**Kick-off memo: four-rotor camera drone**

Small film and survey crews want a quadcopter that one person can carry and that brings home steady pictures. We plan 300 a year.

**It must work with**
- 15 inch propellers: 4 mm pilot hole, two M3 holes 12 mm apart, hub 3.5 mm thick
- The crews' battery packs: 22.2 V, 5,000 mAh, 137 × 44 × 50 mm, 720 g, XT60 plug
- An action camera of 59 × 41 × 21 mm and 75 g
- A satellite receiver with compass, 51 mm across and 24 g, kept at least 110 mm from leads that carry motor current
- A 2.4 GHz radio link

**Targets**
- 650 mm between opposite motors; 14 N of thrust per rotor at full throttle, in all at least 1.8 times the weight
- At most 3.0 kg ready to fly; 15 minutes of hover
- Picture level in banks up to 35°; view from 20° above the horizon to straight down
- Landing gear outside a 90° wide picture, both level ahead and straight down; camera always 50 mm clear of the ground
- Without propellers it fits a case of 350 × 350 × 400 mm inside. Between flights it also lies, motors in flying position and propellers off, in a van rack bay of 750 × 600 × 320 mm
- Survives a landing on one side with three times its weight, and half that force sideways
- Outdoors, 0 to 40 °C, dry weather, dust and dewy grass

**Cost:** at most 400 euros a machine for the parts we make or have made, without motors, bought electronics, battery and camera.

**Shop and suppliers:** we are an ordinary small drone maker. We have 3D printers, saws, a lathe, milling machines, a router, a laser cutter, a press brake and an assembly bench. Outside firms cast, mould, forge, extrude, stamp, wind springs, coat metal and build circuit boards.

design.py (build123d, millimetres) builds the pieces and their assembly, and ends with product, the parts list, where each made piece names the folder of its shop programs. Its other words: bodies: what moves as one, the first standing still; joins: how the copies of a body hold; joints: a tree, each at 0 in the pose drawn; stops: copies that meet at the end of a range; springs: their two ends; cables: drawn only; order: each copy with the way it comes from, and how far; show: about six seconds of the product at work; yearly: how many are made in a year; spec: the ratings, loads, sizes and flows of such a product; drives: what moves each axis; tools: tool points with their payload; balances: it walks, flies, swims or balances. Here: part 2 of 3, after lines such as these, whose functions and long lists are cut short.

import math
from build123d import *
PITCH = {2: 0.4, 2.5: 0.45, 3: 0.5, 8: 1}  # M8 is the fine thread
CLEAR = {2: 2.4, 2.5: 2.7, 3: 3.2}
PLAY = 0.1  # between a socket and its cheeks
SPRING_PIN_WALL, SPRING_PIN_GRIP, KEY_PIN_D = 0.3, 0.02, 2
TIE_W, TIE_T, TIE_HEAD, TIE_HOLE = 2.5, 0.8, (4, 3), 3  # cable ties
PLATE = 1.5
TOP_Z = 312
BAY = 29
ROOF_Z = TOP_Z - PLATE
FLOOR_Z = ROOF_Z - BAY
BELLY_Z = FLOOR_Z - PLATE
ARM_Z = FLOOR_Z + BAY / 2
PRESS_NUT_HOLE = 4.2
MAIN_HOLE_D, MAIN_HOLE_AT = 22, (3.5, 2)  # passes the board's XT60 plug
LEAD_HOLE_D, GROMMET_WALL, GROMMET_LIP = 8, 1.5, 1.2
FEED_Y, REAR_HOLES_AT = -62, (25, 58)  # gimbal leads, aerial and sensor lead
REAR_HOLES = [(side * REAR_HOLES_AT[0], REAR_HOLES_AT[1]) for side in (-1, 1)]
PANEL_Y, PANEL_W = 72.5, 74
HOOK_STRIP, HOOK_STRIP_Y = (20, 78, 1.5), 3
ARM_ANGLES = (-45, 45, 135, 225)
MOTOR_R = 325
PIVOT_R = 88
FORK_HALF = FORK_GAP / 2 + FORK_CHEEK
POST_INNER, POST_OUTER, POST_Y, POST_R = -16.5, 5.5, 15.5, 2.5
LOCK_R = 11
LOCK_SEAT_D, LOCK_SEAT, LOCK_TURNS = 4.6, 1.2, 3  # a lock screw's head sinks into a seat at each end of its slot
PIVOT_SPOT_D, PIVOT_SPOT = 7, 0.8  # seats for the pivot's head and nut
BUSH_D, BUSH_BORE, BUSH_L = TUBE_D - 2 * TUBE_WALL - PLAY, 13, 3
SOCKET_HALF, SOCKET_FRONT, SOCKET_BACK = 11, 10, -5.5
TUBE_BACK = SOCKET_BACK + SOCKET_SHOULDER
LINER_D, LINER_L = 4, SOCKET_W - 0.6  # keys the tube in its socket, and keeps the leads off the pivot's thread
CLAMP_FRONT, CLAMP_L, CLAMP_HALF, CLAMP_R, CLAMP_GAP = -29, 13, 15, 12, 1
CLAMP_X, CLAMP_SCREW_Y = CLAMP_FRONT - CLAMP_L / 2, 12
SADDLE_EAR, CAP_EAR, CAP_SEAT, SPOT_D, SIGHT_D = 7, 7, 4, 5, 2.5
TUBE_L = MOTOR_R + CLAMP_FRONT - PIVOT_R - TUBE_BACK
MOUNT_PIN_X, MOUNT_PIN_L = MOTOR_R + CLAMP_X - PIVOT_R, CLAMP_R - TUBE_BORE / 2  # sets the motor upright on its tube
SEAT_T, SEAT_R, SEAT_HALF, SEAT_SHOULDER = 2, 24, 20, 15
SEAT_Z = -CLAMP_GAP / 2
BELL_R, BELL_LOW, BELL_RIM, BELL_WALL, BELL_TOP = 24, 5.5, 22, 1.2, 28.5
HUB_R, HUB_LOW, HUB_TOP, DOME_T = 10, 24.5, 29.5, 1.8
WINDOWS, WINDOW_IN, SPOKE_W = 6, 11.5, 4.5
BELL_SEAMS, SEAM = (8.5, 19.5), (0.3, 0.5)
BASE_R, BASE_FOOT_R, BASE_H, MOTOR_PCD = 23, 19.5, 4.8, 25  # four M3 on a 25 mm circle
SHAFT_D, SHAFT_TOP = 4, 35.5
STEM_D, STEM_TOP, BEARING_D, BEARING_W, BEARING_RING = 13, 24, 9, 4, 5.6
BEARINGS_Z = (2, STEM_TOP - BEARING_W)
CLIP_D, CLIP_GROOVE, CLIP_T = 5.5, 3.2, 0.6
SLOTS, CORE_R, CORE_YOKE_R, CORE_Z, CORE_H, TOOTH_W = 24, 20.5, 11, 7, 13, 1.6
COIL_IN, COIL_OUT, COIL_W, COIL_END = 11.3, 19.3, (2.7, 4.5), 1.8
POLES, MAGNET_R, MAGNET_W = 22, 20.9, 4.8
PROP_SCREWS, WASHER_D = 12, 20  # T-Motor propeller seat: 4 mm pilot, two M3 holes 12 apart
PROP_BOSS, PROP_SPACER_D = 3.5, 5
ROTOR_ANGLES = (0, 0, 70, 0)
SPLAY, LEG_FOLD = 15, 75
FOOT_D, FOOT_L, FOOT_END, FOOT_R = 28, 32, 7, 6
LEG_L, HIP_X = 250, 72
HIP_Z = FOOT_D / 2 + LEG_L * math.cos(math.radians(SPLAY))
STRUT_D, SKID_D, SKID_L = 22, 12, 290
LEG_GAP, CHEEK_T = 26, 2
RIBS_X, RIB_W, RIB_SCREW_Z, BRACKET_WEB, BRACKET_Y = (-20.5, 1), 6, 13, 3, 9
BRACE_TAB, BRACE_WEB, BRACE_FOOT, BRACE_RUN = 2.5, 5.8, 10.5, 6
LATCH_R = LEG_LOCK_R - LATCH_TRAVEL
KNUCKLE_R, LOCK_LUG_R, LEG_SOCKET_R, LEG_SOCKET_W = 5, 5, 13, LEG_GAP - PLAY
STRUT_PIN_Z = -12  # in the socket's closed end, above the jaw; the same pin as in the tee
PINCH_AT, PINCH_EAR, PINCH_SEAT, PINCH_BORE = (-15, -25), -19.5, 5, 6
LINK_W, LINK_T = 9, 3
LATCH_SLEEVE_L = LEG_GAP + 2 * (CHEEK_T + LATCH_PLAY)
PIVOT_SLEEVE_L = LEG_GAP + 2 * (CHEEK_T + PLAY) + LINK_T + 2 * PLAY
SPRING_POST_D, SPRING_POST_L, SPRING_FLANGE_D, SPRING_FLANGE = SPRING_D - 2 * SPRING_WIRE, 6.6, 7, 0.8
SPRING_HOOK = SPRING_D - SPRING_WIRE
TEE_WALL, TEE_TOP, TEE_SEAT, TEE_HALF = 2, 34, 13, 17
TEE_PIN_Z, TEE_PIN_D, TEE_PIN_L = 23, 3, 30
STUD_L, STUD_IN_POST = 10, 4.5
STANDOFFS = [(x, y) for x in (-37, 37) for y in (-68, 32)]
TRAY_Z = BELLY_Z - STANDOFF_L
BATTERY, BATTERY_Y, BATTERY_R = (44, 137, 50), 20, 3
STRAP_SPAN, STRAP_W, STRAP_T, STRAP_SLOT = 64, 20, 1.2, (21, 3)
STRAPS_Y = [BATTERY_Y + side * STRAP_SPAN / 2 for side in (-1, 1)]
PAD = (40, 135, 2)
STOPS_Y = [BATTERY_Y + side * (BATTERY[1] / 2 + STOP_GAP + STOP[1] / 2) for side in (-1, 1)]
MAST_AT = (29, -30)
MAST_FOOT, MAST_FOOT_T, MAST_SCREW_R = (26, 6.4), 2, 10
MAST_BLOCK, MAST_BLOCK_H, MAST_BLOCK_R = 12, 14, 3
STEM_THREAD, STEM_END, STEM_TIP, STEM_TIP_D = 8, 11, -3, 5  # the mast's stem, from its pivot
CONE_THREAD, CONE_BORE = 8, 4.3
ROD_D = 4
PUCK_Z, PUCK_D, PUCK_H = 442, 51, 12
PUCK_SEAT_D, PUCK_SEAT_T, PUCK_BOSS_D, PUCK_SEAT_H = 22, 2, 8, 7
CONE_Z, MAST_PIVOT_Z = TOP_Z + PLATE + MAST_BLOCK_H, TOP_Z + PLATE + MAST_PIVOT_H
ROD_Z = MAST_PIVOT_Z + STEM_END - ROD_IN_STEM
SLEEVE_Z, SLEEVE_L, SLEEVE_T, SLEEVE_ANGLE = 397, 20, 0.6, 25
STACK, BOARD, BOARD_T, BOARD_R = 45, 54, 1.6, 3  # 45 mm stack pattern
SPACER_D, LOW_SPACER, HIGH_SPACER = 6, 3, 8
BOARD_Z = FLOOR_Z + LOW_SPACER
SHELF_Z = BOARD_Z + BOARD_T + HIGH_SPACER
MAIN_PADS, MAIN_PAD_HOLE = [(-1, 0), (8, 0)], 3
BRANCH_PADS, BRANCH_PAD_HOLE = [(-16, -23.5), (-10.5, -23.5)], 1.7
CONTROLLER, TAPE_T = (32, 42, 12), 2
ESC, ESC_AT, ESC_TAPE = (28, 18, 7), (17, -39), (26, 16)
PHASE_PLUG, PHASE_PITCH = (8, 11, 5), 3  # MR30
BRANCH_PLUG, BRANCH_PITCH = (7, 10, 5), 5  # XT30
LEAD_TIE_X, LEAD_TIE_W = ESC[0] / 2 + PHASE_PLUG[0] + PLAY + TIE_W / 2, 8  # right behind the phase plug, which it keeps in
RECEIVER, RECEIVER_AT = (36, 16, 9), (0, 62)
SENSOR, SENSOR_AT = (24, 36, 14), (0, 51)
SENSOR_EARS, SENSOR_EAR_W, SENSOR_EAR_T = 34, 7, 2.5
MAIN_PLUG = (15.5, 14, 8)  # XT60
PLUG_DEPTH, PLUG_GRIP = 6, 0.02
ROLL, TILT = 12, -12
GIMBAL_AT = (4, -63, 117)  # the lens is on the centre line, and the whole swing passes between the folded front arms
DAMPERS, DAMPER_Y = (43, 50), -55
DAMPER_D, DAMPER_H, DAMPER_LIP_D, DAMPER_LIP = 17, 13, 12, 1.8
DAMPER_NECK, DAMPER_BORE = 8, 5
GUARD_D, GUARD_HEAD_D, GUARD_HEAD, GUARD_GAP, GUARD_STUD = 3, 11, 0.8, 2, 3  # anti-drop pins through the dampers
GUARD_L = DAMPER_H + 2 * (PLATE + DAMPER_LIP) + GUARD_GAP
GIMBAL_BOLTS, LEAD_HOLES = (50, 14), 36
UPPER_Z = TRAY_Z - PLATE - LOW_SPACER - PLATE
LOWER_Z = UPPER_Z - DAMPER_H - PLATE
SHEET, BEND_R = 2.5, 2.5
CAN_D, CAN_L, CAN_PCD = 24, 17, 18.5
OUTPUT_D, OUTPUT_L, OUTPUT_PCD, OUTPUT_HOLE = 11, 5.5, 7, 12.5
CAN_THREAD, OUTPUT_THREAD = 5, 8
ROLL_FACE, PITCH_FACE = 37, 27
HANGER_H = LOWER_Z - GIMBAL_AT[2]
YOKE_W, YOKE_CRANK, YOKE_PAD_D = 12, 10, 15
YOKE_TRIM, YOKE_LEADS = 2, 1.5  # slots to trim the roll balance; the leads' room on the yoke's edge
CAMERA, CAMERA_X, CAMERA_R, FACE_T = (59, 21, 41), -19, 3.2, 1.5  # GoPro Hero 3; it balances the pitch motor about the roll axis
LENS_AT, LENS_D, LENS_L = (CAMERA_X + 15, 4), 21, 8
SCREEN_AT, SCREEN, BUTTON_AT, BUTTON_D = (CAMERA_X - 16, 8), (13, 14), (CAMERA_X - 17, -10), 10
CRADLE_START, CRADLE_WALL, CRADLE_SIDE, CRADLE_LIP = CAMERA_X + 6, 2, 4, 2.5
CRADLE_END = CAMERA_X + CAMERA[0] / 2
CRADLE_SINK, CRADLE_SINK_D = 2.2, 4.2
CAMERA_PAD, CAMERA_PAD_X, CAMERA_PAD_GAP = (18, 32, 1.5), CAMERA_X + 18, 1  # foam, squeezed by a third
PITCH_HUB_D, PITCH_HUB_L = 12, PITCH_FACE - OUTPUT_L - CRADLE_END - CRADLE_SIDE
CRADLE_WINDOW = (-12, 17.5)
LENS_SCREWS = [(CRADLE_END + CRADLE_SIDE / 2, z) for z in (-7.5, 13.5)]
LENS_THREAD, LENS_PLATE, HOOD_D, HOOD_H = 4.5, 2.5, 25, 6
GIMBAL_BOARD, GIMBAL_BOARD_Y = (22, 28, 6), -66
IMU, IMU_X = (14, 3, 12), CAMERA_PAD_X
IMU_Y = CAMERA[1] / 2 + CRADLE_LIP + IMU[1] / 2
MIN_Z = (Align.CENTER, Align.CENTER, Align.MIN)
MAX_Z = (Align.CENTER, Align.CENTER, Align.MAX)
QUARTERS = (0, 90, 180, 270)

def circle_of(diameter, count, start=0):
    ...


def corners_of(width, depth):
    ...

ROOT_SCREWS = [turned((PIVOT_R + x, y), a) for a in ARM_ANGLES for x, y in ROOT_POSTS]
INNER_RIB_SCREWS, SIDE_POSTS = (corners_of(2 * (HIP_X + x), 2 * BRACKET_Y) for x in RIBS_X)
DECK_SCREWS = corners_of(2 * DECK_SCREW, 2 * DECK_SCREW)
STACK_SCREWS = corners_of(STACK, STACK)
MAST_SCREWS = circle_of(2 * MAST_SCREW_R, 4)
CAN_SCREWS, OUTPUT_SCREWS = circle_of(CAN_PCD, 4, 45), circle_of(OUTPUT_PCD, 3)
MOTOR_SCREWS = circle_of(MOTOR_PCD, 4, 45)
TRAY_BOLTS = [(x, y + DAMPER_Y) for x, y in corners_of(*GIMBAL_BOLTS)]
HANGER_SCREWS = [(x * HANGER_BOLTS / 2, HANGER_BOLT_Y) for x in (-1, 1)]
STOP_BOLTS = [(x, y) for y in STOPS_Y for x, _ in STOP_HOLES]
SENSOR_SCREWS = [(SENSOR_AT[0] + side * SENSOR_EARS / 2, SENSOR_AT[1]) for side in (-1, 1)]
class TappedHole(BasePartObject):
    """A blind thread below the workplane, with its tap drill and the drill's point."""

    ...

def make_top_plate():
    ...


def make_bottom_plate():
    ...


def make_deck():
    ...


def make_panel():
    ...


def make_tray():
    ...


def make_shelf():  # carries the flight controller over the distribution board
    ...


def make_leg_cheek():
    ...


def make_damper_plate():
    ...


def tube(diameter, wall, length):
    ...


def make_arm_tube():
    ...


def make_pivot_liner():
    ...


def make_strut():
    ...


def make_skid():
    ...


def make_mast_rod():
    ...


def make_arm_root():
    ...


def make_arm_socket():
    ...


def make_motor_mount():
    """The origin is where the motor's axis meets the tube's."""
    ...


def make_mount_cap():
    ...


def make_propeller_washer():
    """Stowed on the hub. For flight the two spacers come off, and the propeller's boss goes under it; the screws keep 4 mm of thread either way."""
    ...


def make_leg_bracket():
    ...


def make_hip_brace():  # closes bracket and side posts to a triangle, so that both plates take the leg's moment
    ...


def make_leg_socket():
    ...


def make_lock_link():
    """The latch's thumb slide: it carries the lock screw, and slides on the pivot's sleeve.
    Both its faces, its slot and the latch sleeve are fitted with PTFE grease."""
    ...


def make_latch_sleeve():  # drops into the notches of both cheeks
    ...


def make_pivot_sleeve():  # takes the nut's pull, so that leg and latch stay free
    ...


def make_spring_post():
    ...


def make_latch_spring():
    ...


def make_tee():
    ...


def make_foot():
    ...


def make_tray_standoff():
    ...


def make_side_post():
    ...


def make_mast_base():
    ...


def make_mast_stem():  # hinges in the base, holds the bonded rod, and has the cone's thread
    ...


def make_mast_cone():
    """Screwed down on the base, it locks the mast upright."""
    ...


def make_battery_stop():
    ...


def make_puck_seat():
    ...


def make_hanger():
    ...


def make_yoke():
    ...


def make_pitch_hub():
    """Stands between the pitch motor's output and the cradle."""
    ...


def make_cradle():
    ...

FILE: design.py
def make_lens_clamp():
    """Lies in the cradle's window, and presses the camera into its pad; z points forward."""
    low, high = CRADLE_WINDOW
    left, right = LENS_AT[0] - HOOD_D / 2 - 0.5, CRADLE_END + CRADLE_SIDE + 0.5
    with BuildPart() as clamp:
        with BuildSketch():
            with Locations(((left + right) / 2, (low + high) / 2)):
                RectangleRounded(right - left, high - low - 4 * PLAY, 4)
        extrude(amount=LENS_PLATE)
        with Locations(LENS_AT):
            Cylinder(HOOD_D / 2, HOOD_H, align=MIN_Z)
            Hole(LENS_D / 2 + 2 * PLAY)
        with Locations(*LENS_SCREWS):
            Hole(CLEAR[2] / 2)
    return clamp.part


# ======== Distribution board and foam pads

def make_distribution_board():
    with BuildPart() as board:
        with BuildSketch():
            RectangleRounded(BOARD, BOARD, BOARD_R)
            with Locations(*STACK_SCREWS):
                Circle(CLEAR[3] / 2, mode=Mode.SUBTRACT)
            with Locations(*MAIN_PADS):
                Circle(MAIN_PAD_HOLE / 2, mode=Mode.SUBTRACT)
            with PolarLocations(0, len(QUARTERS)), Locations(*BRANCH_PADS):
                Circle(BRANCH_PAD_HOLE / 2, mode=Mode.SUBTRACT)
        extrude(amount=BOARD_T)
    return board.part


def block(width, depth, height, radius=1):
    with BuildPart() as part:
        with BuildSketch():
            RectangleRounded(width, depth, radius)
        extrude(amount=height)
    return part.part


def make_battery_pad():
    return block(*PAD, 3)


def make_camera_pad():
    return block(*CAMERA_PAD, 3)


# ======== Bought: the rotor motor, standing on z = 0 with its leads toward -x

def make_motor_base():
    with BuildPart() as base:
        with BuildSketch(Plane.XZ):
            bore, shoulder, (low, high) = BEARING_D / 2, BEARING_D / 2 - 0.7, BEARINGS_Z
            Polygon((bore, 0), (BASE_FOOT_R, 0), (BASE_R, BASE_H - 1.5), (BASE_R, BASE_H), (STEM_D / 2 + 1, BASE_H), (STEM_D / 2 + 1, CORE_Z), (STEM_D / 2, CORE_Z),
                    (STEM_D / 2, STEM_TOP), (bore, STEM_TOP), (bore, high), (shoulder, high), (shoulder, low + BEARING_W), (bore, low + BEARING_W), align=None)
        revolve(axis=Axis.Z)
        with Locations(*MOTOR_SCREWS):
            Hole(3 / 2)
        with BuildSketch(), PolarLocations(MOTOR_PCD / 2 + 1, 4):
            RectangleRounded(9, 10, 3)
        extrude(amount=BASE_H, mode=Mode.SUBTRACT)
        with Locations((-BASE_R, 0, 1)):
            Box(BASE_R / 2, 8, BASE_H, align=MIN_Z, mode=Mode.SUBTRACT)
    return base.part


def make_motor_core():
    with BuildPart() as core:
        with BuildSketch(Plane.XY.offset(CORE_Z)):
            with PolarLocations(0, SLOTS):
                Rectangle(CORE_R, TOOTH_W, align=(Align.MIN, Align.CENTER))
            with PolarLocations(COIL_OUT, SLOTS):
                Rectangle(CORE_R - COIL_OUT, 4, align=(Align.MIN, Align.CENTER))
            Circle(CORE_YOKE_R)
            Circle(STEM_D / 2, mode=Mode.SUBTRACT)
        extrude(amount=CORE_H)
    return core.part


def make_motor_winding():
    middle, low = CORE_Z + CORE_H / 2, CORE_Z - COIL_END
    with BuildPart() as coil:
        for radius, width in zip((COIL_IN, COIL_OUT), COIL_W):
            with BuildSketch(Plane.YZ.offset(radius)), Locations((0, middle)):
                SlotOverall(CORE_H + 2 * COIL_END, width, rotation=90)
        loft()
        with Locations((0, 0, middle)):
            Box(2 * CORE_R, TOOTH_W, CORE_H, mode=Mode.SUBTRACT)
    with BuildPart() as winding:
        with BuildSketch(Plane.XY.offset(low + 0.2)):  # the wires that link the coils
            Circle(COIL_IN + 1)
            Circle(COIL_IN - 1, mode=Mode.SUBTRACT)
        extrude(amount=1)
        with PolarLocations(0, SLOTS):
            add(coil.part)
    return winding.part


def make_motor_bell():
    inside = BELL_R - BELL_WALL
    with BuildSketch(Plane.XY.offset(BELL_RIM - 1)) as windows:
        Circle(inside - 0.3)
        Circle(WINDOW_IN, mode=Mode.SUBTRACT)
        with PolarLocations(0, WINDOWS):
            Rectangle(BELL_R, SPOKE_W, align=(Align.MIN, Align.CENTER), mode=Mode.SUBTRACT)
        fillet(windows.vertices(), 2)
    with BuildPart() as bell:
        with BuildSketch(Plane.XZ):
            with BuildLine():
                sag = (BELL_R + HUB_R) / 2, (BELL_RIM + BELL_TOP) / 2 + 0.9
                ThreePointArc((BELL_R, BELL_RIM), sag, (HUB_R, BELL_TOP))
                Polyline((HUB_R, BELL_TOP), (HUB_R, HUB_TOP), (SHAFT_D / 2, HUB_TOP), (SHAFT_D / 2, STEM_TOP), (BEARING_RING / 2, STEM_TOP),
                         (BEARING_RING / 2, HUB_LOW), (HUB_R - 1, HUB_LOW), (HUB_R, BELL_TOP - DOME_T), (sag[0], sag[1] - DOME_T),
                         (inside, BELL_RIM - 1), (inside, BELL_LOW), (BELL_R, BELL_LOW), (BELL_R, BELL_RIM))
            make_face()
            with Locations(*[(BELL_R, z) for z in BELL_SEAMS]):  # where the steel ring meets cap and skirt
                Rectangle(*SEAM, align=(Align.MAX, Align.CENTER), mode=Mode.SUBTRACT)
        revolve(axis=Axis.Z)
        extrude(windows.sketch, BELL_TOP, mode=Mode.SUBTRACT)
        with GridLocations(PROP_SCREWS, 0, 2, 1):
            Hole(3 / 2)
    return bell.part


def make_motor_magnets():
    outside = BELL_R - BELL_WALL
    with BuildPart() as magnets:
        with BuildSketch(Plane.XY.offset(CORE_Z)):
            Circle(outside)
            Circle(outside - 0.4, mode=Mode.SUBTRACT)
            with PolarLocations(MAGNET_R, POLES):
                Rectangle(outside - MAGNET_R - 0.2, MAGNET_W, align=(Align.MIN, Align.CENTER))
        extrude(amount=CORE_H)
    return magnets.part


def make_motor_shaft():
    with BuildPart() as shaft:
        with Locations((0, 0, CLIP_T)):
            Cylinder(SHAFT_D / 2, SHAFT_TOP - CLIP_T, align=MIN_Z)
        chamfer(shaft.edges().filter_by(GeomType.CIRCLE), 0.3)
        with Locations((0, 0, BEARINGS_Z[0])):
            Cylinder(SHAFT_D / 2, CLIP_T, align=MAX_Z, mode=Mode.SUBTRACT)
            Cylinder(CLIP_GROOVE / 2, CLIP_T, align=MAX_Z)
    return shaft.part


def make_motor_clip():
    return tube(CLIP_D, (CLIP_D - CLIP_GROOVE) / 2, CLIP_T)


def make_bearing_inner():  # 684ZZ
    return tube(BEARING_RING, (BEARING_RING - SHAFT_D) / 2, BEARING_W)


def make_bearing_outer():  # 684ZZ with its balls and shields
    return tube(BEARING_D, (BEARING_D - BEARING_RING - PLAY) / 2, BEARING_W)


# ======== Bought: gimbal motor, with its seat on z = 0 and its output below

def make_gimbal_stator():
    with BuildPart() as can:
        Cylinder(CAN_D / 2, CAN_L, align=MIN_Z)
        chamfer(can.edges().sort_by(Axis.Z)[-1], 0.6)
        Cylinder(OUTPUT_D / 2 + PLAY / 2, CAN_L - 2, align=MIN_Z, mode=Mode.SUBTRACT)
        with Locations(Rot(X=180)), Locations(*CAN_SCREWS):
            TappedHole(2, CAN_THREAD)
    return can.part


def make_gimbal_rotor():
    with BuildPart() as rotor:
        with Locations((0, 0, -OUTPUT_L)):
            Cylinder(OUTPUT_D / 2, OUTPUT_L + CAN_L - 2 - PLAY, align=MIN_Z)
        with Locations(Pos(Z=-OUTPUT_L) * Rot(X=180)), Locations(*OUTPUT_SCREWS):
            TappedHole(2, OUTPUT_THREAD)
    return rotor.part


def make_damper():
    neck, half = DAMPER_NECK / 2, DAMPER_H / 2
    lip = [(DAMPER_LIP_D / 2, half), (neck, half), (neck, half + PLATE), (DAMPER_LIP_D / 2, half + PLATE),
           (DAMPER_LIP_D / 2 - 0.5, half + PLATE + DAMPER_LIP), (DAMPER_BORE / 2, half + PLATE + DAMPER_LIP), (DAMPER_BORE / 2, half - 1.5)]
    with BuildPart() as ball:
        with BuildSketch(Plane.XZ):
            with BuildLine():
                for way in (1, -1):
                    Polyline(*[(r, way * z) for r, z in lip])
                for (r, z), belly in ((lip[0], DAMPER_D / 2), (lip[-1], DAMPER_D / 2 - 2)):
                    ThreePointArc((r, z), (belly, 0), (r, -z))
            make_face()
        revolve(axis=Axis.Z)
    return ball.part


def make_guard_pin():  # sits in a damper's upper neck, and hangs free through its lower one
    with BuildPart() as pin:
        Cylinder(GUARD_HEAD_D / 2, GUARD_HEAD, align=MIN_Z)
        Cylinder(DAMPER_BORE / 2 + PLAY, PLATE + DAMPER_LIP, align=MAX_Z)
        Cylinder(GUARD_D / 2, GUARD_L, align=MAX_Z)
        Cylinder(2 / 2, GUARD_L + GUARD_STUD, align=MAX_Z)
    return pin.part


def make_guard_nut():  # wider than the plate's hole, so it catches the gimbal if a damper lets go
    with BuildPart() as nut:
        with BuildSketch():
            RegularPolygon(4 / 2, 6, major_radius=False)
        extrude(amount=GUARD_STUD)
        Cylinder(GUARD_HEAD_D / 2, GUARD_HEAD, align=MIN_Z)
        Hole(2 / 2)
    return nut.part


def camera_case():
    with BuildPart() as case:
        with BuildSketch(Plane.YZ.offset(CAMERA_X)):
            RectangleRounded(CAMERA[1], CAMERA[2], CAMERA_R)
        extrude(amount=CAMERA[0] / 2, both=True)
        fillet(case.faces().sort_by(Axis.X)[0].edges(), 2)
    return case.part


def make_camera():
    case, front = camera_case(), Plane.XZ.offset(CAMERA[1] / 2 - FACE_T)
    with BuildPart() as camera:
        add(case)
        split(bisect_by=front, keep=Keep.BOTTOM)
        with Locations(front), Locations(LENS_AT):
            Cylinder(LENS_D / 2, FACE_T + LENS_L, align=MIN_Z)
            with Locations((0, 0, FACE_T + LENS_L)):
                Cone(LENS_D / 4, LENS_D / 2 - 2, 1.5, align=MAX_Z, mode=Mode.SUBTRACT)
    return camera.part


def make_camera_faceplate():
    case, front = camera_case(), Plane.XZ.offset(CAMERA[1] / 2)
    with BuildPart() as face:
        add(case)
        split(bisect_by=front.offset(-FACE_T))
        with BuildSketch(front):
            with Locations(LENS_AT):
                Circle(LENS_D / 2)
            with Locations(SCREEN_AT):
                RectangleRounded(*SCREEN, 1)
        extrude(amount=-FACE_T, mode=Mode.SUBTRACT)
        with BuildSketch(front):
            with Locations(BUTTON_AT):
                Circle(BUTTON_D / 2)
                Circle(BUTTON_D / 2 - 0.8, mode=Mode.SUBTRACT)
            with Locations((BUTTON_AT[0] + BUTTON_D, BUTTON_AT[1])), GridLocations(0, 6, 1, 2):
                Circle(2)
        extrude(amount=-FACE_T / 3, mode=Mode.SUBTRACT)
    return face.part


# ======== Bought: electronics

def make_puck():
    with BuildPart() as puck:
        with BuildSketch(Plane.XZ):
            with BuildLine():
                rim = ThreePointArc((PUCK_D / 2 - 2, 2), (PUCK_D / 2, PUCK_H / 2 - 1), (PUCK_D / 2 - 2, PUCK_H - 4.5))
                TangentArc((0, PUCK_H), rim @ 1, tangent=(1, 0))
                Polyline(rim @ 0, (PUCK_D / 2 - 8, 0), (0, 0), (0, PUCK_H))
            make_face()
        revolve(axis=Axis.Z)
    return puck.part


def make_sleeve():
    with BuildPart() as sleeve:
        with BuildSketch(), Locations((ROD_D / 2, 0)):
            SlotCenterToCenter(ROD_D, ROD_D + 2 * SLEEVE_T)
            SlotCenterToCenter(ROD_D, ROD_D, mode=Mode.SUBTRACT)
        extrude(amount=SLEEVE_L)
    return sleeve.part


def make_grommet(hole):  # stands on its plate's underside
    bore, neck, rim = (hole / 2 + way * GROMMET_WALL for way in (-1, 0, 1))
    with BuildPart() as grommet:
        with BuildSketch(Plane.XZ) as section:
            Polygon((bore, -GROMMET_LIP), (rim, -GROMMET_LIP), (rim, 0), (neck, 0), (neck, PLATE), (rim, PLATE),
                    (rim, PLATE + GROMMET_LIP), (bore, PLATE + GROMMET_LIP), align=None)
            ends = section.vertices().group_by(Axis.Y)
            fillet(ends[0] + ends[-1], GROMMET_LIP / 2)
        revolve(axis=Axis.Z)
    return grommet.part


def make_tube_bush():  # keeps the phase leads off the tube's cut edge
    return tube(BUSH_D, (BUSH_D - BUSH_BORE) / 2, BUSH_L)


def make_hook_strip():
    return block(*HOOK_STRIP)


def make_flight_controller():
    case = block(*CONTROLLER, 3)
    with BuildPart() as controller:
        add(case)
        chamfer(controller.faces().sort_by(Axis.Z)[-1].edges(), 1)
        with Locations((0, 0, CONTROLLER[2] / 2)):  # rows of keyed plugs on all four sides
            Box(CONTROLLER[0] - 8, CONTROLLER[1] + 4, 5)
            Box(CONTROLLER[0] + 4, CONTROLLER[1] - 8, 5)
    return controller.part


def make_controller_pad():
    return block(CONTROLLER[0] - 2, CONTROLLER[1] - 2, TAPE_T)


def make_speed_controller():
    case = block(*ESC, 2)
    with BuildPart() as esc:
        add(case)
        for side, (_, width, height) in ((1, PHASE_PLUG), (-1, BRANCH_PLUG)):
            with Locations((side * (ESC[0] - PLUG_DEPTH) / 2, 0, ESC[2] / 2)):
                Box(PLUG_DEPTH, width - 2, height - 2, mode=Mode.SUBTRACT)
    return esc.part


def make_esc_tape():
    return block(*ESC_TAPE, TAPE_T)


def esc_plug(size):
    with BuildPart() as plug:
        Box(*size, align=(Align.MIN, Align.CENTER, Align.CENTER))
        Box(PLUG_DEPTH, size[1] - 2 + 2 * PLUG_GRIP, size[2] - 2 + 2 * PLUG_GRIP, align=(Align.MAX, Align.CENTER, Align.CENTER))
    return plug.part


def make_phase_plug():
    return esc_plug(PHASE_PLUG)


def make_branch_plug():
    return esc_plug(BRANCH_PLUG)


def make_cable_tie(width, height):  # drawn tight round that room, which stands on z = 0 across x; its head is on top
    with BuildPart() as tie:
        with BuildSketch(Plane.YZ), Locations((0, height / 2)):
            RectangleRounded(width + 2 * TIE_T, height + 2 * TIE_T, TIE_T)
            Rectangle(width, height, mode=Mode.SUBTRACT)
        extrude(amount=TIE_W / 2, both=True)
        with Locations((0, 0, height)):
            Box(TIE_W, *TIE_HEAD, align=MIN_Z)
    return tie.part


def make_receiver():
    return block(*RECEIVER, 2)


def xt60(grow):
    """The keyed section of an XT60 plug, across y: plus at the flat side, minus at the chamfered one."""
    with BuildSketch(Plane.XZ) as section:
        Rectangle(MAIN_PLUG[0] + 2 * grow, MAIN_PLUG[2] + 2 * grow)
        chamfer(section.vertices().group_by(Axis.X)[-1], 2 + grow / 2)
    return section.sketch


def make_current_sensor():
    case, mouth = block(*SENSOR, 2), xt60(-1)
    with BuildPart() as sensor:
        add(case)
        with BuildSketch(Plane.XY.offset(SENSOR[2])):
            SlotCenterToCenter(SENSOR_EARS, SENSOR_EAR_W)
            with GridLocations(SENSOR_EARS, 0, 2, 1):
                Circle(CLEAR[2.5] / 2, mode=Mode.SUBTRACT)
        extrude(amount=-SENSOR_EAR_T)
        for end in (-1, 1):  # a socket at each end; each pole runs straight through
            extrude(Pos(0, end * SENSOR[1] / 2, SENSOR[2] / 3) * mouth, PLUG_DEPTH, dir=(0, -end, 0), mode=Mode.SUBTRACT)
    return sensor.part


def make_battery_plug():
    grip, nose = xt60(0), xt60(PLUG_GRIP - 1)
    with BuildPart() as plug:
        extrude(grip, MAIN_PLUG[1], dir=(0, 1, 0))
        extrude(nose, PLUG_DEPTH, dir=(0, -1, 0))
    return plug.part


def make_battery():
    with BuildPart() as battery:
        Box(*BATTERY, align=MIN_Z)
        fillet(battery.edges().filter_by(Axis.Y), BATTERY_R)
    return battery.part


def make_strap():  # round the battery and under the tray
    height = PLATE + PAD[2] + BATTERY[2]
    with BuildSketch(Plane.XZ) as room:
        Rectangle(BATTERY[0], height, align=(Align.CENTER, Align.MIN))
        fillet(room.vertices().group_by(Axis.Y)[-1], BATTERY_R)
    with BuildPart() as strap:
        with BuildSketch(Plane.XZ), Locations((0, height / 2)):
            Rectangle(BATTERY[0] + 2 * STRAP_T, height + 2 * STRAP_T)
        extrude(amount=STRAP_W / 2, both=True)
        fillet(strap.edges().filter_by(Axis.Y).group_by(Axis.Z)[-1], BATTERY_R + STRAP_T)
        extrude(room.sketch, STRAP_W, both=True, mode=Mode.SUBTRACT)
    return strap.part


def make_gimbal_controller():
    return block(*GIMBAL_BOARD)


def make_inertial_sensor():
    return block(*IMU, 0.5)


# ======== Bought: fasteners

CAP_HEADS = {2: (3.8, 1.5), 2.5: (4.5, 2), 3: (5.5, 2.5)}  # ISO 4762: head diameter, key
BUTTON_HEADS = {2.5: (4.7, 1.4, 1.5), 3: (5.7, 1.65, 2)}  # ISO 7380: head diameter, height, key
NUTS = {2.5: (5, 2, 0.75), 3: (5.5, 2.4, 1.6)}  # ISO 10511: across flats, hexagon's height, collar


def make_cap_screw(size, length):
    head, key = CAP_HEADS[size]
    with BuildPart() as screw:
        Cylinder(head / 2, size, align=MIN_Z)
        chamfer(screw.edges().sort_by(Axis.Z)[-1], size / 12)
        Cylinder(size / 2, length, align=MAX_Z)
        with BuildSketch(Plane.XY.offset(size)):
            RegularPolygon(key / 2, 6, major_radius=False)
        extrude(amount=-size / 2, mode=Mode.SUBTRACT)
    return screw.part


def make_button_screw(size, length):
    head, height, key = BUTTON_HEADS[size]
    with BuildPart() as screw:
        with BuildSketch(Plane.XZ):
            with BuildLine():
                dome = RadiusArc((key * 0.65, height), (head / 2, height / 6), head / 2)
                Polyline(dome @ 1, (head / 2, 0), (size / 2, 0), (size / 2, -length), (0, -length), (0, height), dome @ 0)
            make_face()
        revolve(axis=Axis.Z)
        with BuildSketch(Plane.XY.offset(height)):
            RegularPolygon(key / 2, 6, major_radius=False)
        extrude(amount=-height * 0.6, mode=Mode.SUBTRACT)
    return screw.part


def make_post_stud():  # ties a side post to the leg bracket
    with BuildPart() as stud:
        Cylinder(3 / 2, STUD_L, align=MAX_Z)
        with BuildSketch():
            RegularPolygon(1.5 / 2, 6, major_radius=False)
        extrude(amount=-2, mode=Mode.SUBTRACT)
    return stud.part


def make_locknut(size):
    flats, height, collar = NUTS[size]
    with BuildPart() as nut:
        with BuildSketch():
            RegularPolygon(flats / 2, 6, major_radius=False)
        extrude(amount=height)
        Cylinder(flats / 2 - 0.15, height + collar, align=MIN_Z)
        Hole(size / 2)
    return nut.part


def make_press_nut():
    with BuildPart() as nut:
        Cylinder(6.3 / 2, 1.5, align=MIN_Z)
        Cylinder(PRESS_NUT_HOLE / 2, 0.9, align=MAX_Z)
        Hole(3 / 2)
    return nut.part


def make_spring_pin(diameter, length):  # 0.4 larger when free; drawn as fitted, with its slit shut
    return tube(diameter + SPRING_PIN_GRIP, SPRING_PIN_WALL, length)


def make_washer():
    return tube(7, (7 - CLEAR[3]) / 2, 0.5)


def make_spacer(length, diameter=SPACER_D):
    return tube(diameter, (diameter - CLEAR[3]) / 2, length)


# ======== Where things stand

FLIP = Rot(X=180)
FACE_FRONT, FACE_BACK = Rot(X=90), Rot(X=-90)  # turn a piece's z toward -y, or +y
ARMS = [Rot(Z=a) * Pos(PIVOT_R, 0, ARM_Z) for a in ARM_ANGLES]
MOUNTS = [arm * Pos(X=MOTOR_R - PIVOT_R) for arm in ARMS]
MOTORS = [mount * Pos(Z=SEAT_Z) for mount in MOUNTS]
ROTORS = [motor * Rot(Z=a) for motor, a in zip(MOTORS, ROTOR_ANGLES)]
HIPS = [Rot(Z=a) * Pos(HIP_X, 0, HIP_Z) for a in (0, 180)]
LEGS = [hip * Rot(Y=-SPLAY) for hip in HIPS]
TEES = [leg * Pos(Z=-LEG_L) for leg in LEGS]
BAYS = [Rot(Z=a) * Pos(*ESC_AT, FLOOR_Z + TAPE_T) for a in QUARTERS]
MAST = Pos(*MAST_AT)
GIMBAL = Pos(*GIMBAL_AT)
YOKE = GIMBAL * Rot(Y=ROLL)
CRADLE = YOKE * Rot(X=TILT)
ROLL_SEAT, PITCH_SEAT = Pos(Y=ROLL_FACE) * FACE_BACK, Pos(X=PITCH_FACE) * Rot(Y=90) * Rot(Z=90)
CANS = [GIMBAL * ROLL_SEAT, YOKE * PITCH_SEAT]
OUTPUTS = [YOKE * ROLL_SEAT, CRADLE * PITCH_SEAT]
LENS_CLAMP = CRADLE * Pos(Y=-CAMERA[1] / 2) * FACE_FRONT
CHEEK_OUTSIDE = LEG_GAP / 2 + CHEEK_T
POST_FACE, LATCH_FACE = CHEEK_OUTSIDE + PLAY, LATCH_SLEEVE_L / 2
SPRING_SEATS = [leg * Pos(SPRING_HOOK / 2, -(POST_FACE + LATCH_FACE + SPRING_FLANGE + SPRING_POST_L) / 2, 0) * Rot(Y=-90) for leg in LEGS]
GUARDS = [Pos(x, y + DAMPER_Y, UPPER_Z + PLATE + DAMPER_LIP) for x, y in corners_of(*DAMPERS)]
CRANK = YOKE * Pos(PITCH_FACE - YOKE_CRANK / 2, ROLL_FACE - OUTPUT_L - YOKE_CRANK / 2, 0) * Rot(Z=-45) * Pos(Y=-SHEET / 2)
SENSOR_Z = BELLY_Z - SENSOR[2]
MAIN_PLUG_AT = (SENSOR_AT[0], SENSOR_AT[1] + SENSOR[1] / 2, SENSOR_Z + SENSOR[2] / 3)
FEED_PLUG_AT = (SENSOR_AT[0], SENSOR_AT[1] - SENSOR[1] / 2, MAIN_PLUG_AT[2])
CONTROLLER_Z = SHELF_Z + PLATE + TAPE_T
GROMMETS = {"Bottom plate-1": [(*p, BELLY_Z) for p in ((0, FEED_Y), *REAR_HOLES)], "Tray-1": [(0, FEED_Y, TRAY_Z - PLATE)],
            "Damper plate-1": [(0, FEED_Y, UPPER_Z)], "Damper plate-2": [(side * LEAD_HOLES / 2, DAMPER_Y, LOWER_Z) for side in (-1, 1)]}

if __name__ == "__main__":
    panel, cheek, damper_plate = make_panel(), make_leg_cheek(), make_damper_plate()
    arm_tube, root, socket, mount, cap = make_arm_tube(), make_arm_root(), make_arm_socket(), make_motor_mount(), make_mount_cap()
    base, core, winding, bell, magnets = make_motor_base(), make_motor_core(), make_motor_winding(), make_motor_bell(), make_motor_magnets()
    shaft, clip, inner, outer, propeller_washer = make_motor_shaft(), make_motor_clip(), make_bearing_inner(), make_bearing_outer(), make_propeller_washer()
    bracket, leg_socket, link, strut, tee, skid, foot = make_leg_bracket(), make_leg_socket(), make_lock_link(), make_strut(), make_tee(), make_skid(), make_foot()
    standoff, side_post, strap, damper = make_tray_standoff(), make_side_post(), make_strap(), make_damper()
    esc, esc_tape, phase_plug, can, output = make_speed_controller(), make_esc_tape(), make_phase_plug(), make_gimbal_stator(), make_gimbal_rotor()
    screw = {size: make_cap_screw(*size) for size in ((2, 6), (2, 16), (2.5, 6), (2.5, 8), (2.5, 10), (3, 10), (3, 16), (3, 30), (3, 45))}
    button = {size: make_button_screw(*size) for size in ((2.5, 6), (2.5, 8), (3, 6), (3, 8), (3, 10), (3, 20))}
    small_locknut, locknut, press_nut, washer = make_locknut(2.5), make_locknut(3), make_press_nut(), make_washer()
    low_spacer, high_spacer, propeller_spacer = make_spacer(LOW_SPACER), make_spacer(HIGH_SPACER), make_spacer(PROP_BOSS, PROP_SPACER_D)
    tee_pin, mount_pin, liner = make_spring_pin(TEE_PIN_D, TEE_PIN_L), make_spring_pin(KEY_PIN_D, MOUNT_PIN_L), make_pivot_liner()
    latch_sleeve, pivot_sleeve, spring_post, latch_spring = make_latch_sleeve(), make_pivot_sleeve(), make_spring_post(), make_latch_spring()
    battery_stop, xt60_plug, branch_plug, guard_pin, guard_nut = make_battery_stop(), make_battery_plug(), make_branch_plug(), make_guard_pin(), make_guard_nut()

    lead_tie = make_cable_tie(LEAD_TIE_W, PLATE + TAPE_T + ESC[2] / 2 + 1)
    brace, stud, grommet, bush = make_hip_brace(), make_post_stud(), make_grommet(LEAD_HOLE_D), make_tube_bush()
    sides = (FACE_FRONT, FACE_BACK)

    assembly = Compound(children=[
        Pos(Z=BELLY_Z) * make_bottom_plate(),  # Bottom plate-1
        Pos(Z=ROOF_Z) * make_top_plate(),  # Top plate-1
        Pos(Z=TOP_Z) * make_deck(),  # Deck-1
        Pos(0, HOOK_STRIP_Y, TOP_Z + PLATE) * make_hook_strip(),  # Hook strip-1
        *[Rot(Z=a) * Pos(0, PLATE / 2 - PANEL_Y, ARM_Z) * FACE_FRONT * panel for a in (0, 180)],  # Panel
        *[Pos(*p, ROOF_Z) * FLIP * press_nut for p in DECK_SCREWS],  # Press nut
        *[Pos(*p, TOP_Z + PLATE) * button[3, 6] for p in DECK_SCREWS],  # Deck screw
        *[Pos(*p, FLOOR_Z) * side_post for p in SIDE_POSTS],  # Side post
        *[Pos(*p, FLOOR_Z + STUD_IN_POST) * stud for p in SIDE_POSTS],  # Post stud
        *[Pos(*p, TOP_Z) * button[3, 8] for p in SIDE_POSTS],  # Post screw
        *[hip * Pos(Z=FLOOR_Z - HIP_Z) * brace for hip in HIPS],  # Hip brace
        *[Pos(*p) * grommet for places in GROMMETS.values() for p in places],  # Grommet
        Pos(*MAIN_HOLE_AT, BELLY_Z) * make_grommet(MAIN_HOLE_D),  # Main grommet-1
        *[arm * root for arm in ARMS],  # Arm root
        *[Pos(*p, BELLY_Z) * FLIP * screw[2.5, 6] for p in ROOT_SCREWS],  # Lower root screw
        *[arm * Pos(POST_OUTER, y, BAY / 2 + PLATE) * screw[2.5, 6] for arm in ARMS for y in (-POST_Y, POST_Y)],  # Corner screw
        *[arm * Pos(POST_INNER, y, BAY / 2 + PLATE) * button[2.5, 6] for arm in ARMS for y in (-POST_Y, POST_Y)],  # Upper root screw
        *[arm * FACE_FRONT * Pos(Z=FORK_HALF - PIVOT_SPOT) * screw[3, 30] for arm in ARMS],  # Arm pivot
        *[arm * FACE_BACK * Pos(Z=FORK_HALF - PIVOT_SPOT) * locknut for arm in ARMS],  # Arm pivot nut
        *[arm * socket for arm in ARMS],  # Arm socket
        *[arm * Pos(Z=-LOCK_R) * side * Pos(Z=FORK_HALF - LOCK_SEAT) * screw[2.5, 8] for arm in ARMS for side in sides],  # Arm lock screw
        *[arm * arm_tube for arm in ARMS],  # Arm tube
        *[arm * FACE_FRONT * Pos(Z=-LINER_L / 2) * liner for arm in ARMS],  # Pivot liner
        *[arm * Pos(X=x) * Rot(Y=90) * bush for arm in ARMS for x in (SOCKET_BACK, TUBE_BACK + TUBE_L - BUSH_L)],  # Tube bush
        *[place * mount for place in MOUNTS],  # Motor mount
        *[place * Pos(CLAMP_X, 0, -CLAMP_R) * mount_pin for place in MOUNTS],  # Mount pin
        *[place * cap for place in MOUNTS],  # Mount cap
        *[place * Pos(CLAMP_X, y, CAP_SEAT) * screw[2.5, 10] for place in MOUNTS for y in (-CLAMP_SCREW_Y, CLAMP_SCREW_Y)],  # Clamp screw
        *[motor * Pos(*p, -SEAT_T) * FLIP * button[3, 6] for motor in MOTORS for p in MOTOR_SCREWS],  # Motor screw
        *[motor * base for motor in MOTORS],  # Motor base
        *[motor * core for motor in MOTORS],  # Motor core
        *[motor * winding for motor in MOTORS],  # Motor winding
        *[motor * Pos(Z=z) * outer for motor in MOTORS for z in BEARINGS_Z],  # Bearing outer ring
        *[rotor * Pos(Z=z) * inner for rotor in ROTORS for z in BEARINGS_Z],  # Bearing inner ring
        *[rotor * shaft for rotor in ROTORS],  # Motor shaft
        *[rotor * Pos(Z=BEARINGS_Z[0] - CLIP_T) * clip for rotor in ROTORS],  # Motor clip
        *[rotor * bell for rotor in ROTORS],  # Motor bell
        *[rotor * magnets for rotor in ROTORS],  # Motor magnets
        *[rotor * Pos(Z=HUB_TOP) * propeller_washer for rotor in ROTORS],  # Propeller washer
        *[rotor * Pos(*p, HUB_TOP + SHEET) * propeller_spacer for rotor in ROTORS for p in circle_of(PROP_SCREWS, 2)],  # Propeller spacer
        *[rotor * Pos(*p, HUB_TOP + SHEET + PROP_BOSS) * screw[3, 10] for rotor in ROTORS for p in circle_of(PROP_SCREWS, 2)],  # Propeller screw
        *[hip * bracket for hip in HIPS],  # Leg bracket
        *[Pos(*p, FLOOR_Z + BRACE_TAB) * button[3, 8] for p in INNER_RIB_SCREWS],  # Bracket screw
        *[hip * Pos(Y=y) * FACE_FRONT * cheek for hip in HIPS for y in (-LEG_GAP / 2, CHEEK_OUTSIDE)],  # Leg cheek
        *[hip * Pos(x, 0, RIB_SCREW_Z) * side * Pos(Z=CHEEK_OUTSIDE) * button[2.5, 6] for hip in HIPS for side in sides for x in RIBS_X],  # Cheek screw
        *[leg * leg_socket for leg in LEGS],  # Leg socket
        *[leg * Pos(PINCH_AT[0], -PINCH_SEAT, PINCH_AT[1]) * FACE_FRONT * screw[3, 16] for leg in LEGS],  # Pinch screw
        *[leg * FACE_BACK * Pos(Z=-POST_FACE) * pivot_sleeve for leg in LEGS],  # Pivot sleeve
        *[leg * Pos(X=-LATCH_R) * FACE_BACK * Pos(Z=-LATCH_FACE) * latch_sleeve for leg in LEGS],  # Latch sleeve
        *[leg * FACE_BACK * Pos(Z=LATCH_FACE) * link for leg in LEGS],  # Lock link
        *[leg * Pos(X=x) * FACE_FRONT * Pos(Z=face) * spring_post for leg in LEGS for x, face in ((0, POST_FACE), (-LATCH_R, LATCH_FACE))],  # Spring post
        *[seat * latch_spring for seat in SPRING_SEATS],  # Latch spring
        *[leg * FACE_FRONT * Pos(Z=POST_FACE + SPRING_POST_L) * screw[3, 45] for leg in LEGS],  # Leg pivot
        *[leg * FACE_BACK * Pos(Z=PIVOT_SLEEVE_L - POST_FACE) * washer for leg in LEGS],  # Leg washer
        *[leg * FACE_BACK * Pos(Z=PIVOT_SLEEVE_L - POST_FACE + 0.5) * locknut for leg in LEGS],  # Leg pivot nut
        *[leg * Pos(X=-LATCH_R) * FACE_FRONT * Pos(Z=LATCH_FACE + SPRING_POST_L) * screw[3, 45] for leg in LEGS],  # Leg lock screw
        *[leg * Pos(X=-LATCH_R) * FACE_BACK * Pos(Z=LATCH_FACE + LINK_T) * locknut for leg in LEGS],  # Leg lock nut
        *[place * Pos(Z=TEE_SEAT) * strut for place in TEES],  # Strut
        *[place * tee for place in TEES],  # Tee
        *[place * Pos(-TEE_PIN_L / 2, 0, TEE_PIN_Z) * Rot(Y=90) * tee_pin for place in TEES],  # Tee pin
        *[leg * Pos(LEG_SOCKET_R - TEE_PIN_L, 0, STRUT_PIN_Z) * Rot(Y=90) * tee_pin for leg in LEGS],  # Strut pin
        *[place * Pos(Y=SKID_L / 2) * FACE_FRONT * skid for place in TEES],  # Skid
        *[place * side * Pos(Z=SKID_L / 2 + FOOT_END - FOOT_L) * foot for place in TEES for side in sides],  # Foot
        *[Pos(*p, TRAY_Z) * standoff for p in STANDOFFS],  # Tray standoff
        *[Pos(*p, FLOOR_Z) * button[3, 6] for p in STANDOFFS],  # Standoff screw
        Pos(Z=TRAY_Z - PLATE) * make_tray(),  # Tray-1
        *[Pos(*p, TRAY_Z - PLATE) * FLIP * button[3, 6] for p in STANDOFFS],  # Tray screw
        Pos(0, BATTERY_Y, TRAY_Z) * make_battery_pad(),  # Battery pad-1
        *[Pos(0, y, TRAY_Z) * battery_stop for y in STOPS_Y],  # Battery stop
        *[Pos(*p, TRAY_Z - PLATE) * FLIP * button[3, 8] for p in STOP_BOLTS],  # Stop screw
        Pos(0, BATTERY_Y, TRAY_Z + PAD[2]) * make_battery(),  # Battery-1
        *[Pos(0, y, TRAY_Z - PLATE) * strap for y in STRAPS_Y],  # Strap
        Pos(*SENSOR_AT, SENSOR_Z) * make_current_sensor(),  # Current sensor-1
        *[Pos(*p, FLOOR_Z) * button[2.5, 8] for p in SENSOR_SCREWS],  # Sensor screw
        *[Pos(*p, BELLY_Z - SENSOR_EAR_T) * FLIP * small_locknut for p in SENSOR_SCREWS],  # Sensor nut
        Pos(*MAIN_PLUG_AT) * xt60_plug,  # Battery plug-1
        Pos(*FEED_PLUG_AT) * FLIP * xt60_plug,  # Feed plug-1
        *[Pos(*p, FLOOR_Z) * low_spacer for p in STACK_SCREWS],  # Board spacer
        Pos(Z=BOARD_Z) * make_distribution_board(),  # Distribution board-1
        *[Pos(*p, BOARD_Z + BOARD_T) * high_spacer for p in STACK_SCREWS],  # Shelf spacer
        Pos(Z=SHELF_Z) * make_shelf(),  # Shelf-1
        *[Pos(*p, SHELF_Z + PLATE) * button[3, 20] for p in STACK_SCREWS],  # Stack screw
        *[Pos(*p, BELLY_Z) * FLIP * locknut for p in STACK_SCREWS],  # Stack nut
        Pos(Z=SHELF_Z + PLATE) * make_controller_pad(),  # Controller pad-1
        Pos(Z=CONTROLLER_Z) * make_flight_controller(),  # Flight controller-1
        *[bay * Pos(Z=-TAPE_T) * esc_tape for bay in BAYS],  # ESC tape
        *[bay * esc for bay in BAYS],  # Speed controller
        *[bay * Pos(ESC[0] / 2, 0, ESC[2] / 2) * phase_plug for bay in BAYS],  # Phase plug
        *[bay * Pos(-ESC[0] / 2, 0, ESC[2] / 2) * Rot(Z=180) * branch_plug for bay in BAYS],  # Branch plug
        *[bay * Pos(LEAD_TIE_X, 0, -TAPE_T - PLATE) * lead_tie for bay in BAYS],  # Lead tie
        Pos(*RECEIVER_AT, FLOOR_Z) * make_receiver(),  # Receiver-1
        MAST * Pos(Z=TOP_Z + PLATE) * make_mast_base(),  # Mast base-1
        *[MAST * Pos(*p, TOP_Z + PLATE + MAST_FOOT_T) * button[2.5, 8] for p in MAST_SCREWS],  # Mast screw
        *[MAST * Pos(*p, TOP_Z) * FLIP * small_locknut for p in MAST_SCREWS],  # Mast nut
        MAST * Pos(Z=MAST_PIVOT_Z) * make_mast_stem(),  # Mast stem-1
        MAST * Pos(-MAST_BLOCK / 2, 0, MAST_PIVOT_Z) * Rot(Y=90) * make_spring_pin(KEY_PIN_D, MAST_BLOCK),  # Mast pin-1
        MAST * Pos(Z=CONE_Z) * make_mast_cone(),  # Mast cone-1
        MAST * Pos(Z=ROD_Z) * make_mast_rod(),  # Mast rod-1
        MAST * Pos(Z=SLEEVE_Z) * Rot(Z=SLEEVE_ANGLE) * make_sleeve(),  # Sleeve-1
        MAST * Pos(Z=PUCK_Z - PUCK_SEAT_H) * make_puck_seat(),  # Puck seat-1
        MAST * Pos(Z=PUCK_Z) * make_puck(),  # Satellite receiver-1
        *[Pos(0, DAMPER_Y, z) * damper_plate for z in (UPPER_Z, LOWER_Z)],  # Damper plate
        *[Pos(*p, UPPER_Z + PLATE) * low_spacer for p in TRAY_BOLTS],  # Gimbal spacer
        *[Pos(*p, TRAY_Z) * button[3, 8] for p in TRAY_BOLTS],  # Gimbal bolt
        *[Pos(*p, UPPER_Z) * FLIP * press_nut for p in TRAY_BOLTS],  # Gimbal nut
        *[Pos(x, y + DAMPER_Y, UPPER_Z - DAMPER_H / 2) * damper for x, y in corners_of(*DAMPERS)],  # Damper
        *[place * guard_pin for place in GUARDS],  # Guard pin
        *[place * Pos(Z=-GUARD_L) * FLIP * guard_nut for place in GUARDS],  # Guard nut
        Pos(0, GIMBAL_BOARD_Y, LOWER_Z + PLATE) * make_gimbal_controller(),  # Gimbal controller-1
        GIMBAL * make_hanger(),  # Hanger-1
        *[GIMBAL * Pos(*p, HANGER_H + PLATE) * button[3, 10] for p in HANGER_SCREWS],  # Hanger screw
        *[GIMBAL * Pos(*p, HANGER_H - SHEET) * FLIP * locknut for p in HANGER_SCREWS],  # Hanger nut
        *[place * can for place in CANS],  # Gimbal stator
        *[place * output for place in OUTPUTS],  # Gimbal rotor
        *[place * Pos(*p, -SHEET) * FLIP * screw[2, 6] for place in CANS for p in CAN_SCREWS],  # Stator screw
        YOKE * make_yoke(),  # Yoke-1
        CRANK * Pos(Z=-YOKE_W / 2) * make_cable_tie(SHEET, YOKE_W + YOKE_LEADS),  # Yoke tie-1
        *[OUTPUTS[0] * Pos(*p, -OUTPUT_L - SHEET) * FLIP * screw[2, 6] for p in OUTPUT_SCREWS],  # Yoke screw
        OUTPUTS[1] * Pos(Z=-OUTPUT_L - PITCH_HUB_L) * make_pitch_hub(),  # Pitch hub-1
        CRADLE * make_cradle(),  # Cradle-1
        *[OUTPUTS[1] * Pos(*p, CRADLE_END + CRADLE_SINK - PITCH_FACE) * FLIP * screw[2, 16] for p in OUTPUT_SCREWS],  # Cradle screw
        CRADLE * Pos(IMU_X, IMU_Y, -IMU[2] / 2) * make_inertial_sensor(),  # Inertial sensor-1
        CRADLE * Pos(CAMERA_PAD_X, CAMERA[1] / 2 + CAMERA_PAD_GAP, 0) * FACE_FRONT * make_camera_pad(),  # Camera pad-1
        CRADLE * make_camera(),  # Camera-1
        CRADLE * make_camera_faceplate(),  # Camera faceplate-1
        LENS_CLAMP * make_lens_clamp(),  # Lens clamp-1
        *[LENS_CLAMP * Pos(*p, LENS_PLATE) * screw[2, 6] for p in LENS_SCREWS],  # Lens screw
    ])


# ======== The product

def at(place, *point):
    """A point of a placed piece, in the product's frame."""
    return [round(v, 3) for v in (place * Pos(*point)).position]


def way(place, *direction):
    return [round(v, 4) for v in ((place * Pos(*direction)).position - place.position).normalized()]


def copies(name, count, group=0):
    """The names of a piece's copies; group counts off sets of that many."""
    return [f"{name}-{group * count + k + 1}" for k in range(count)]


def put(names, source=(0, 0, 1), travel=30):
    return {"put": [names] if isinstance(names, str) else names, "from": list(source), "travel": travel}


def made(name, material, finish):
    return {name: {"folder": name.lower().replace(" ", "_"), "material": material, "finish": finish}}


def bought(name, what, finish=None, grams=None, **more):
    return {name: {"bought": what, **({"finish": finish} if finish else {}), **({"grams": grams} if grams else {}), **more}}


def female(size, points, start, end):
    return [{"male": False, "d": size, "pitch": PITCH[size], "from": [*p, start], "to": [*p, end]} for p in points]


LAMINATE = "phenolic laminate"
TUBING = "aluminium 7075-T6"
STAINLESS = "stainless steel 303"
ALLOY, SHEET_ALLOY = "aluminium 6061-T6", "aluminium 5052-H32"
CARBON, RED, BLACK, BLUE = "#2e2f32 plastic", "#c4161f anodised aluminium", "#1b1b1d anodised aluminium", "#1c3a9c anodised aluminium"
OUTRUNNER = "brushless outrunner motor 4114, 350 rpm/V, 22.2 V 350 W"
GIMBAL_MOTOR = "cased brushless gimbal motor 24 x 17, 12 V, 3 W and 11 W peak"
ACTION_CAMERA = "action camera 59 x 41 x 21 with its own cell"
# Screws into metal take medium threadlocker. The arms' lock screws, which are backed out of their seats to fold, have a nylon patch and take only 0.3 N m
SCREWS = {
    "ISO4762 M2x6": ["Stator screw", "Yoke screw", "Lens screw"], "ISO4762 M2x16": ["Cradle screw"],
    "ISO4762 M2.5x6": ["Lower root screw", "Corner screw"], "ISO4762 M2.5x8": ["Arm lock screw"], "ISO4762 M2.5x10": ["Clamp screw"],
    "ISO4762 M3x10": ["Propeller screw"], "ISO4762 M3x16": ["Pinch screw"], "ISO4762 M3x30": ["Arm pivot"],
    "ISO4762 M3x45": ["Leg lock screw", "Leg pivot"],
    "ISO7380 M2.5x6": ["Upper root screw", "Cheek screw"], "ISO7380 M2.5x8": ["Mast screw", "Sensor screw"],
    "ISO7380 M3x6": ["Deck screw", "Motor screw", "Standoff screw", "Tray screw"], "ISO7380 M3x8": ["Post screw", "Bracket screw", "Stop screw", "Gimbal bolt"],
    "ISO7380 M3x10": ["Hanger screw"], "ISO7380 M3x20": ["Stack screw"],
    "ISO10511 M2.5": ["Mast nut", "Sensor nut"], "ISO10511 M3": ["Arm pivot nut", "Leg pivot nut", "Leg lock nut", "Stack nut", "Hanger nut"],
    "ISO4026 M3x10": ["Post stud"], "ISO7089 M3": ["Leg washer"], "CLINCH M3": ["Press nut", "Gimbal nut"],
}
pieces = {}
for entry in [
    *[made(name, LAMINATE, CARBON) for name in ("Top plate", "Bottom plate", "Deck", "Panel", "Tray", "Shelf", "Leg cheek", "Damper plate")],
    *[made(name, TUBING, "#2e2f32 anodised aluminium") for name in ("Arm tube", "Strut", "Skid", "Mast rod")],
    *[made(name, STAINLESS, "stainless steel") for name in ("Latch sleeve", "Pivot sleeve", "Spring post")],
    made("Latch spring", "stainless steel 304", "stainless steel"),
    made("Pivot liner", "brass C260", "brass"),
    *[made(name, ALLOY, RED) for name in ("Arm root", "Arm socket", "Motor mount", "Mount cap", "Lock link", "Tray standoff", "Side post")],
    *[made(name, ALLOY, BLACK) for name in ("Leg bracket", "Hip brace", "Leg socket", "Mast base", "Mast stem", "Mast cone", "Puck seat", "Pitch hub", "Lens clamp", "Battery stop")],
    *[made(name, SHEET_ALLOY, BLACK) for name in ("Hanger", "Yoke", "Propeller washer")],
    made("Cradle", ALLOY, BLUE),
    made("Tee", "PA6-GF30", "#232325 plastic"),
    *[made(name, "foam", "#1c1c1e foam") for name in ("Foot", "Battery pad", "Camera pad")],
    made("Distribution board", "FR4", "black plastic"),
    bought("Motor base", OUTRUNNER, BLACK, 17, material="aluminium", threads=female(3, MOTOR_SCREWS, 0, BASE_H)),
    bought("Motor core", OUTRUNNER, "blackened steel", 48, material="steel"),
    bought("Motor winding", OUTRUNNER, "copper", 30, material="copper"),
    bought("Bearing outer ring", OUTRUNNER, "steel", 0.7, material="steel"),
    bought("Bearing inner ring", OUTRUNNER, "steel", 0.3, material="steel"),
    bought("Motor shaft", OUTRUNNER, "steel", 3.4, material="steel"),
    bought("Motor clip", OUTRUNNER, "blackened steel", 0.1, material="steel"),
    bought("Motor bell", OUTRUNNER, BLACK, 30, material="aluminium", threads=female(3, circle_of(PROP_SCREWS, 2), HUB_TOP, HUB_LOW)),
    bought("Motor magnets", OUTRUNNER, "nickel", 19, material="steel"),
    bought("Gimbal stator", GIMBAL_MOTOR, BLACK, 19, material="aluminium", threads=female(2, CAN_SCREWS, 0, CAN_THREAD)),
    bought("Gimbal rotor", GIMBAL_MOTOR, BLACK, 9, material="aluminium", threads=female(2, OUTPUT_SCREWS, -OUTPUT_L, OUTPUT_THREAD - OUTPUT_L)),
    bought("Camera", ACTION_CAMERA, "#1e1e20 plastic", 70),
    bought("Camera faceplate", ACTION_CAMERA, "#dcdedc plastic", 4),
    bought("Damper", "gimbal damping ball 17 mm", "#e4e6e6 rubber", 2, material="silicone"),
    bought("Guard pin", "nylon anti-drop pin for a 17 mm damping ball, M2 end", "black plastic", 0.3, material="PA6",
           threads=[{"male": True, "d": 2, "pitch": PITCH[2], "from": [0, 0, -GUARD_L], "to": [0, 0, -GUARD_L - GUARD_STUD]}]),
    bought("Guard nut", "nylon flange nut M2, 11 across", "black plastic", 0.1, material="PA6", threads=female(2, [(0, 0)], 0, GUARD_STUD)),
    bought("Gimbal controller", "two-axis gimbal controller 12 V 2 A, sleeved", "black plastic", 8),
    bought("Inertial sensor", "inertial sensor module MPU-6050 3.3 V, sleeved", "black plastic", 1),
    bought("Flight controller", "flight controller with gyros and barometer, 5 V 1.5 W", "#c8681c plastic", 25),
    bought("Controller pad", "damping foam tape 2 mm", "grey foam", 0.5, material="foam"),
    bought("Speed controller", "brushless speed controller 35 A, 6S, with XT30 and MR30 sockets, sleeved", "#4a4c52 plastic", 16),
    bought("ESC tape", "double-sided foam tape 2 mm", "grey foam", 0.2, material="foam"),
    bought("Phase plug", "MR30 three-pole plug 30 A", "yellow plastic", 2),
    bought("Branch plug", "XT30 plug 30 A", "yellow plastic", 1),
    *[bought(name, "nylon cable tie 2.5 x 100", "black plastic", 0.2, material="PA6") for name in ("Lead tie", "Yoke tie")],
    bought("Receiver", "2.4 GHz radio receiver 5 V 0.5 W", "black plastic", 12),
    bought("Satellite receiver", "satellite receiver with compass, 5 V 0.3 W", "#38393b plastic", 24),
    bought("Sleeve", "adhesive-lined heat-shrink sleeve 8 mm", "black rubber", 0.4, material="rubber"),
    bought("Grommet", "rubber grommet, 8 hole, 5 bore, for 1.5 sheet", "black rubber", 0.3, material="rubber"),
    bought("Main grommet", "rubber grommet, 22 hole, 19 bore, for 1.5 sheet", "black rubber", 0.8, material="rubber"),
    bought("Tube bush", "rubber cable bush for a 16 bore, 13 x 3", "black rubber", 0.3, material="rubber"),
    *[bought(name, "light slotted spring pin 3 x 30, ISO 13337", "blackened steel", 0.6, material="steel") for name in ("Tee pin", "Strut pin")],
    bought("Mount pin", "light slotted spring pin 2 x 4, ISO 13337", "blackened steel", 0.05, material="steel"),
    bought("Mast pin", "light slotted spring pin 2 x 12, ISO 13337", "blackened steel", 0.15, material="steel"),
    bought("Hook strip", "self-adhesive hook-and-loop strip 20 mm", "#151517 plastic", 1, material="fabric"),
    bought("Battery", "lithium polymer pack 6S 22.2 V 5000 mAh 25C", "#3a3a3e plastic", 720),
    *[bought(name, "XT60 plug 60 A", "yellow plastic", 4) for name in ("Battery plug", "Feed plug")],
    bought("Current sensor", "current sensor module 90 A with two XT60 sockets, in a case with screw ears", "black plastic", 18),
    bought("Strap", "hook-and-loop battery strap 20 x 250", "#151517 plastic", 4, material="fabric"),
    *[bought(name, f"nylon spacer {SPACER_D} x {CLEAR[3]} x {length}", "black plastic", length * 0.023, material="PA6")
      for name, length in (("Board spacer", LOW_SPACER), ("Gimbal spacer", LOW_SPACER), ("Shelf spacer", HIGH_SPACER))],
    bought("Propeller spacer", f"nylon spacer {PROP_SPACER_D} x {CLEAR[3]} x {PROP_BOSS}", "black plastic", 0.05, material="PA6"),
    *[bought(name, size, "blackened steel") for size, names in SCREWS.items() for name in names],
]:
    pieces.update(entry)
pieces["Mast stem"]["threads"] = [{"male": True, "d": STEM_THREAD, "pitch": PITCH[STEM_THREAD], "from": [0, 0, STEM_END], "to": [0, 0, STEM_END - CONE_THREAD]}]
pieces["Mast cone"]["threads"] = female(STEM_THREAD, [(0, 0)], 0, CONE_THREAD)


def set_of(counts, group):
    return [name for piece, count in counts.items() for name in copies(piece, count, group)]


UP, DOWN, FRONT, BACK, RIGHT, LEFT = (0, 0, 1), (0, 0, -1), (0, -1, 0), (0, 1, 0), (1, 0, 0), (-1, 0, 0)
STATOR = {"Motor base": 1, "Motor core": 1, "Motor winding": 1, "Bearing outer ring": 2}
ROTOR = {"Motor bell": 1, "Motor magnets": 1, "Motor shaft": 1, "Motor clip": 1, "Bearing inner ring": 2}
ARM = {"Arm socket": 1, "Arm tube": 1, "Pivot liner": 1, "Tube bush": 2, "Motor mount": 1, "Mount pin": 1, "Mount cap": 1, "Clamp screw": 2, "Motor screw": 4, **STATOR}
LEG = {"Leg socket": 1, "Pinch screw": 1, "Pivot sleeve": 1, "Leg washer": 1, "Leg pivot": 1, "Leg pivot nut": 1, "Latch spring": 1,
       "Strut": 1, "Strut pin": 1, "Tee": 1, "Tee pin": 1, "Skid": 1, "Foot": 2}
LATCH = {"Latch sleeve": 1, "Lock link": 1, "Leg lock screw": 1, "Leg lock nut": 1}
bodies, joints, stops, drives, joins, springs, arm_steps, leg_steps = {"frame": []}, [], [], [], [], [], [], []
RELEASED, STOWED = {}, {}  # the locks undone, and the folds that they free


def fold(name, body, place, axis, angle, locks, holds_by, **more):
    """A hinge that is folded by hand once its locks are undone."""
    joints.append({"name": name, "type": "hinge", "on": "frame", "moves": body, "at": at(place, 0, 0, 0), "axis": way(place, *axis),
                   "range": [0, angle], "after": locks, "holds_by": holds_by, **more})
    RELEASED.update(locks)
    STOWED[name] = angle


def lock_thread(name, body, copy, place, size, length):
    """A lock screw or nut that is backed off along the place's z, and comes off after that length."""
    bodies[name] = [copy]
    joints.append({"name": name, "type": "screw", "on": body, "moves": name, "at": at(place, 0, 0, 0), "axis": way(place, *UP),
                   "pitch": PITCH[size], "range": [0, 360 * math.ceil(length / PITCH[size])], "comes_out": True})
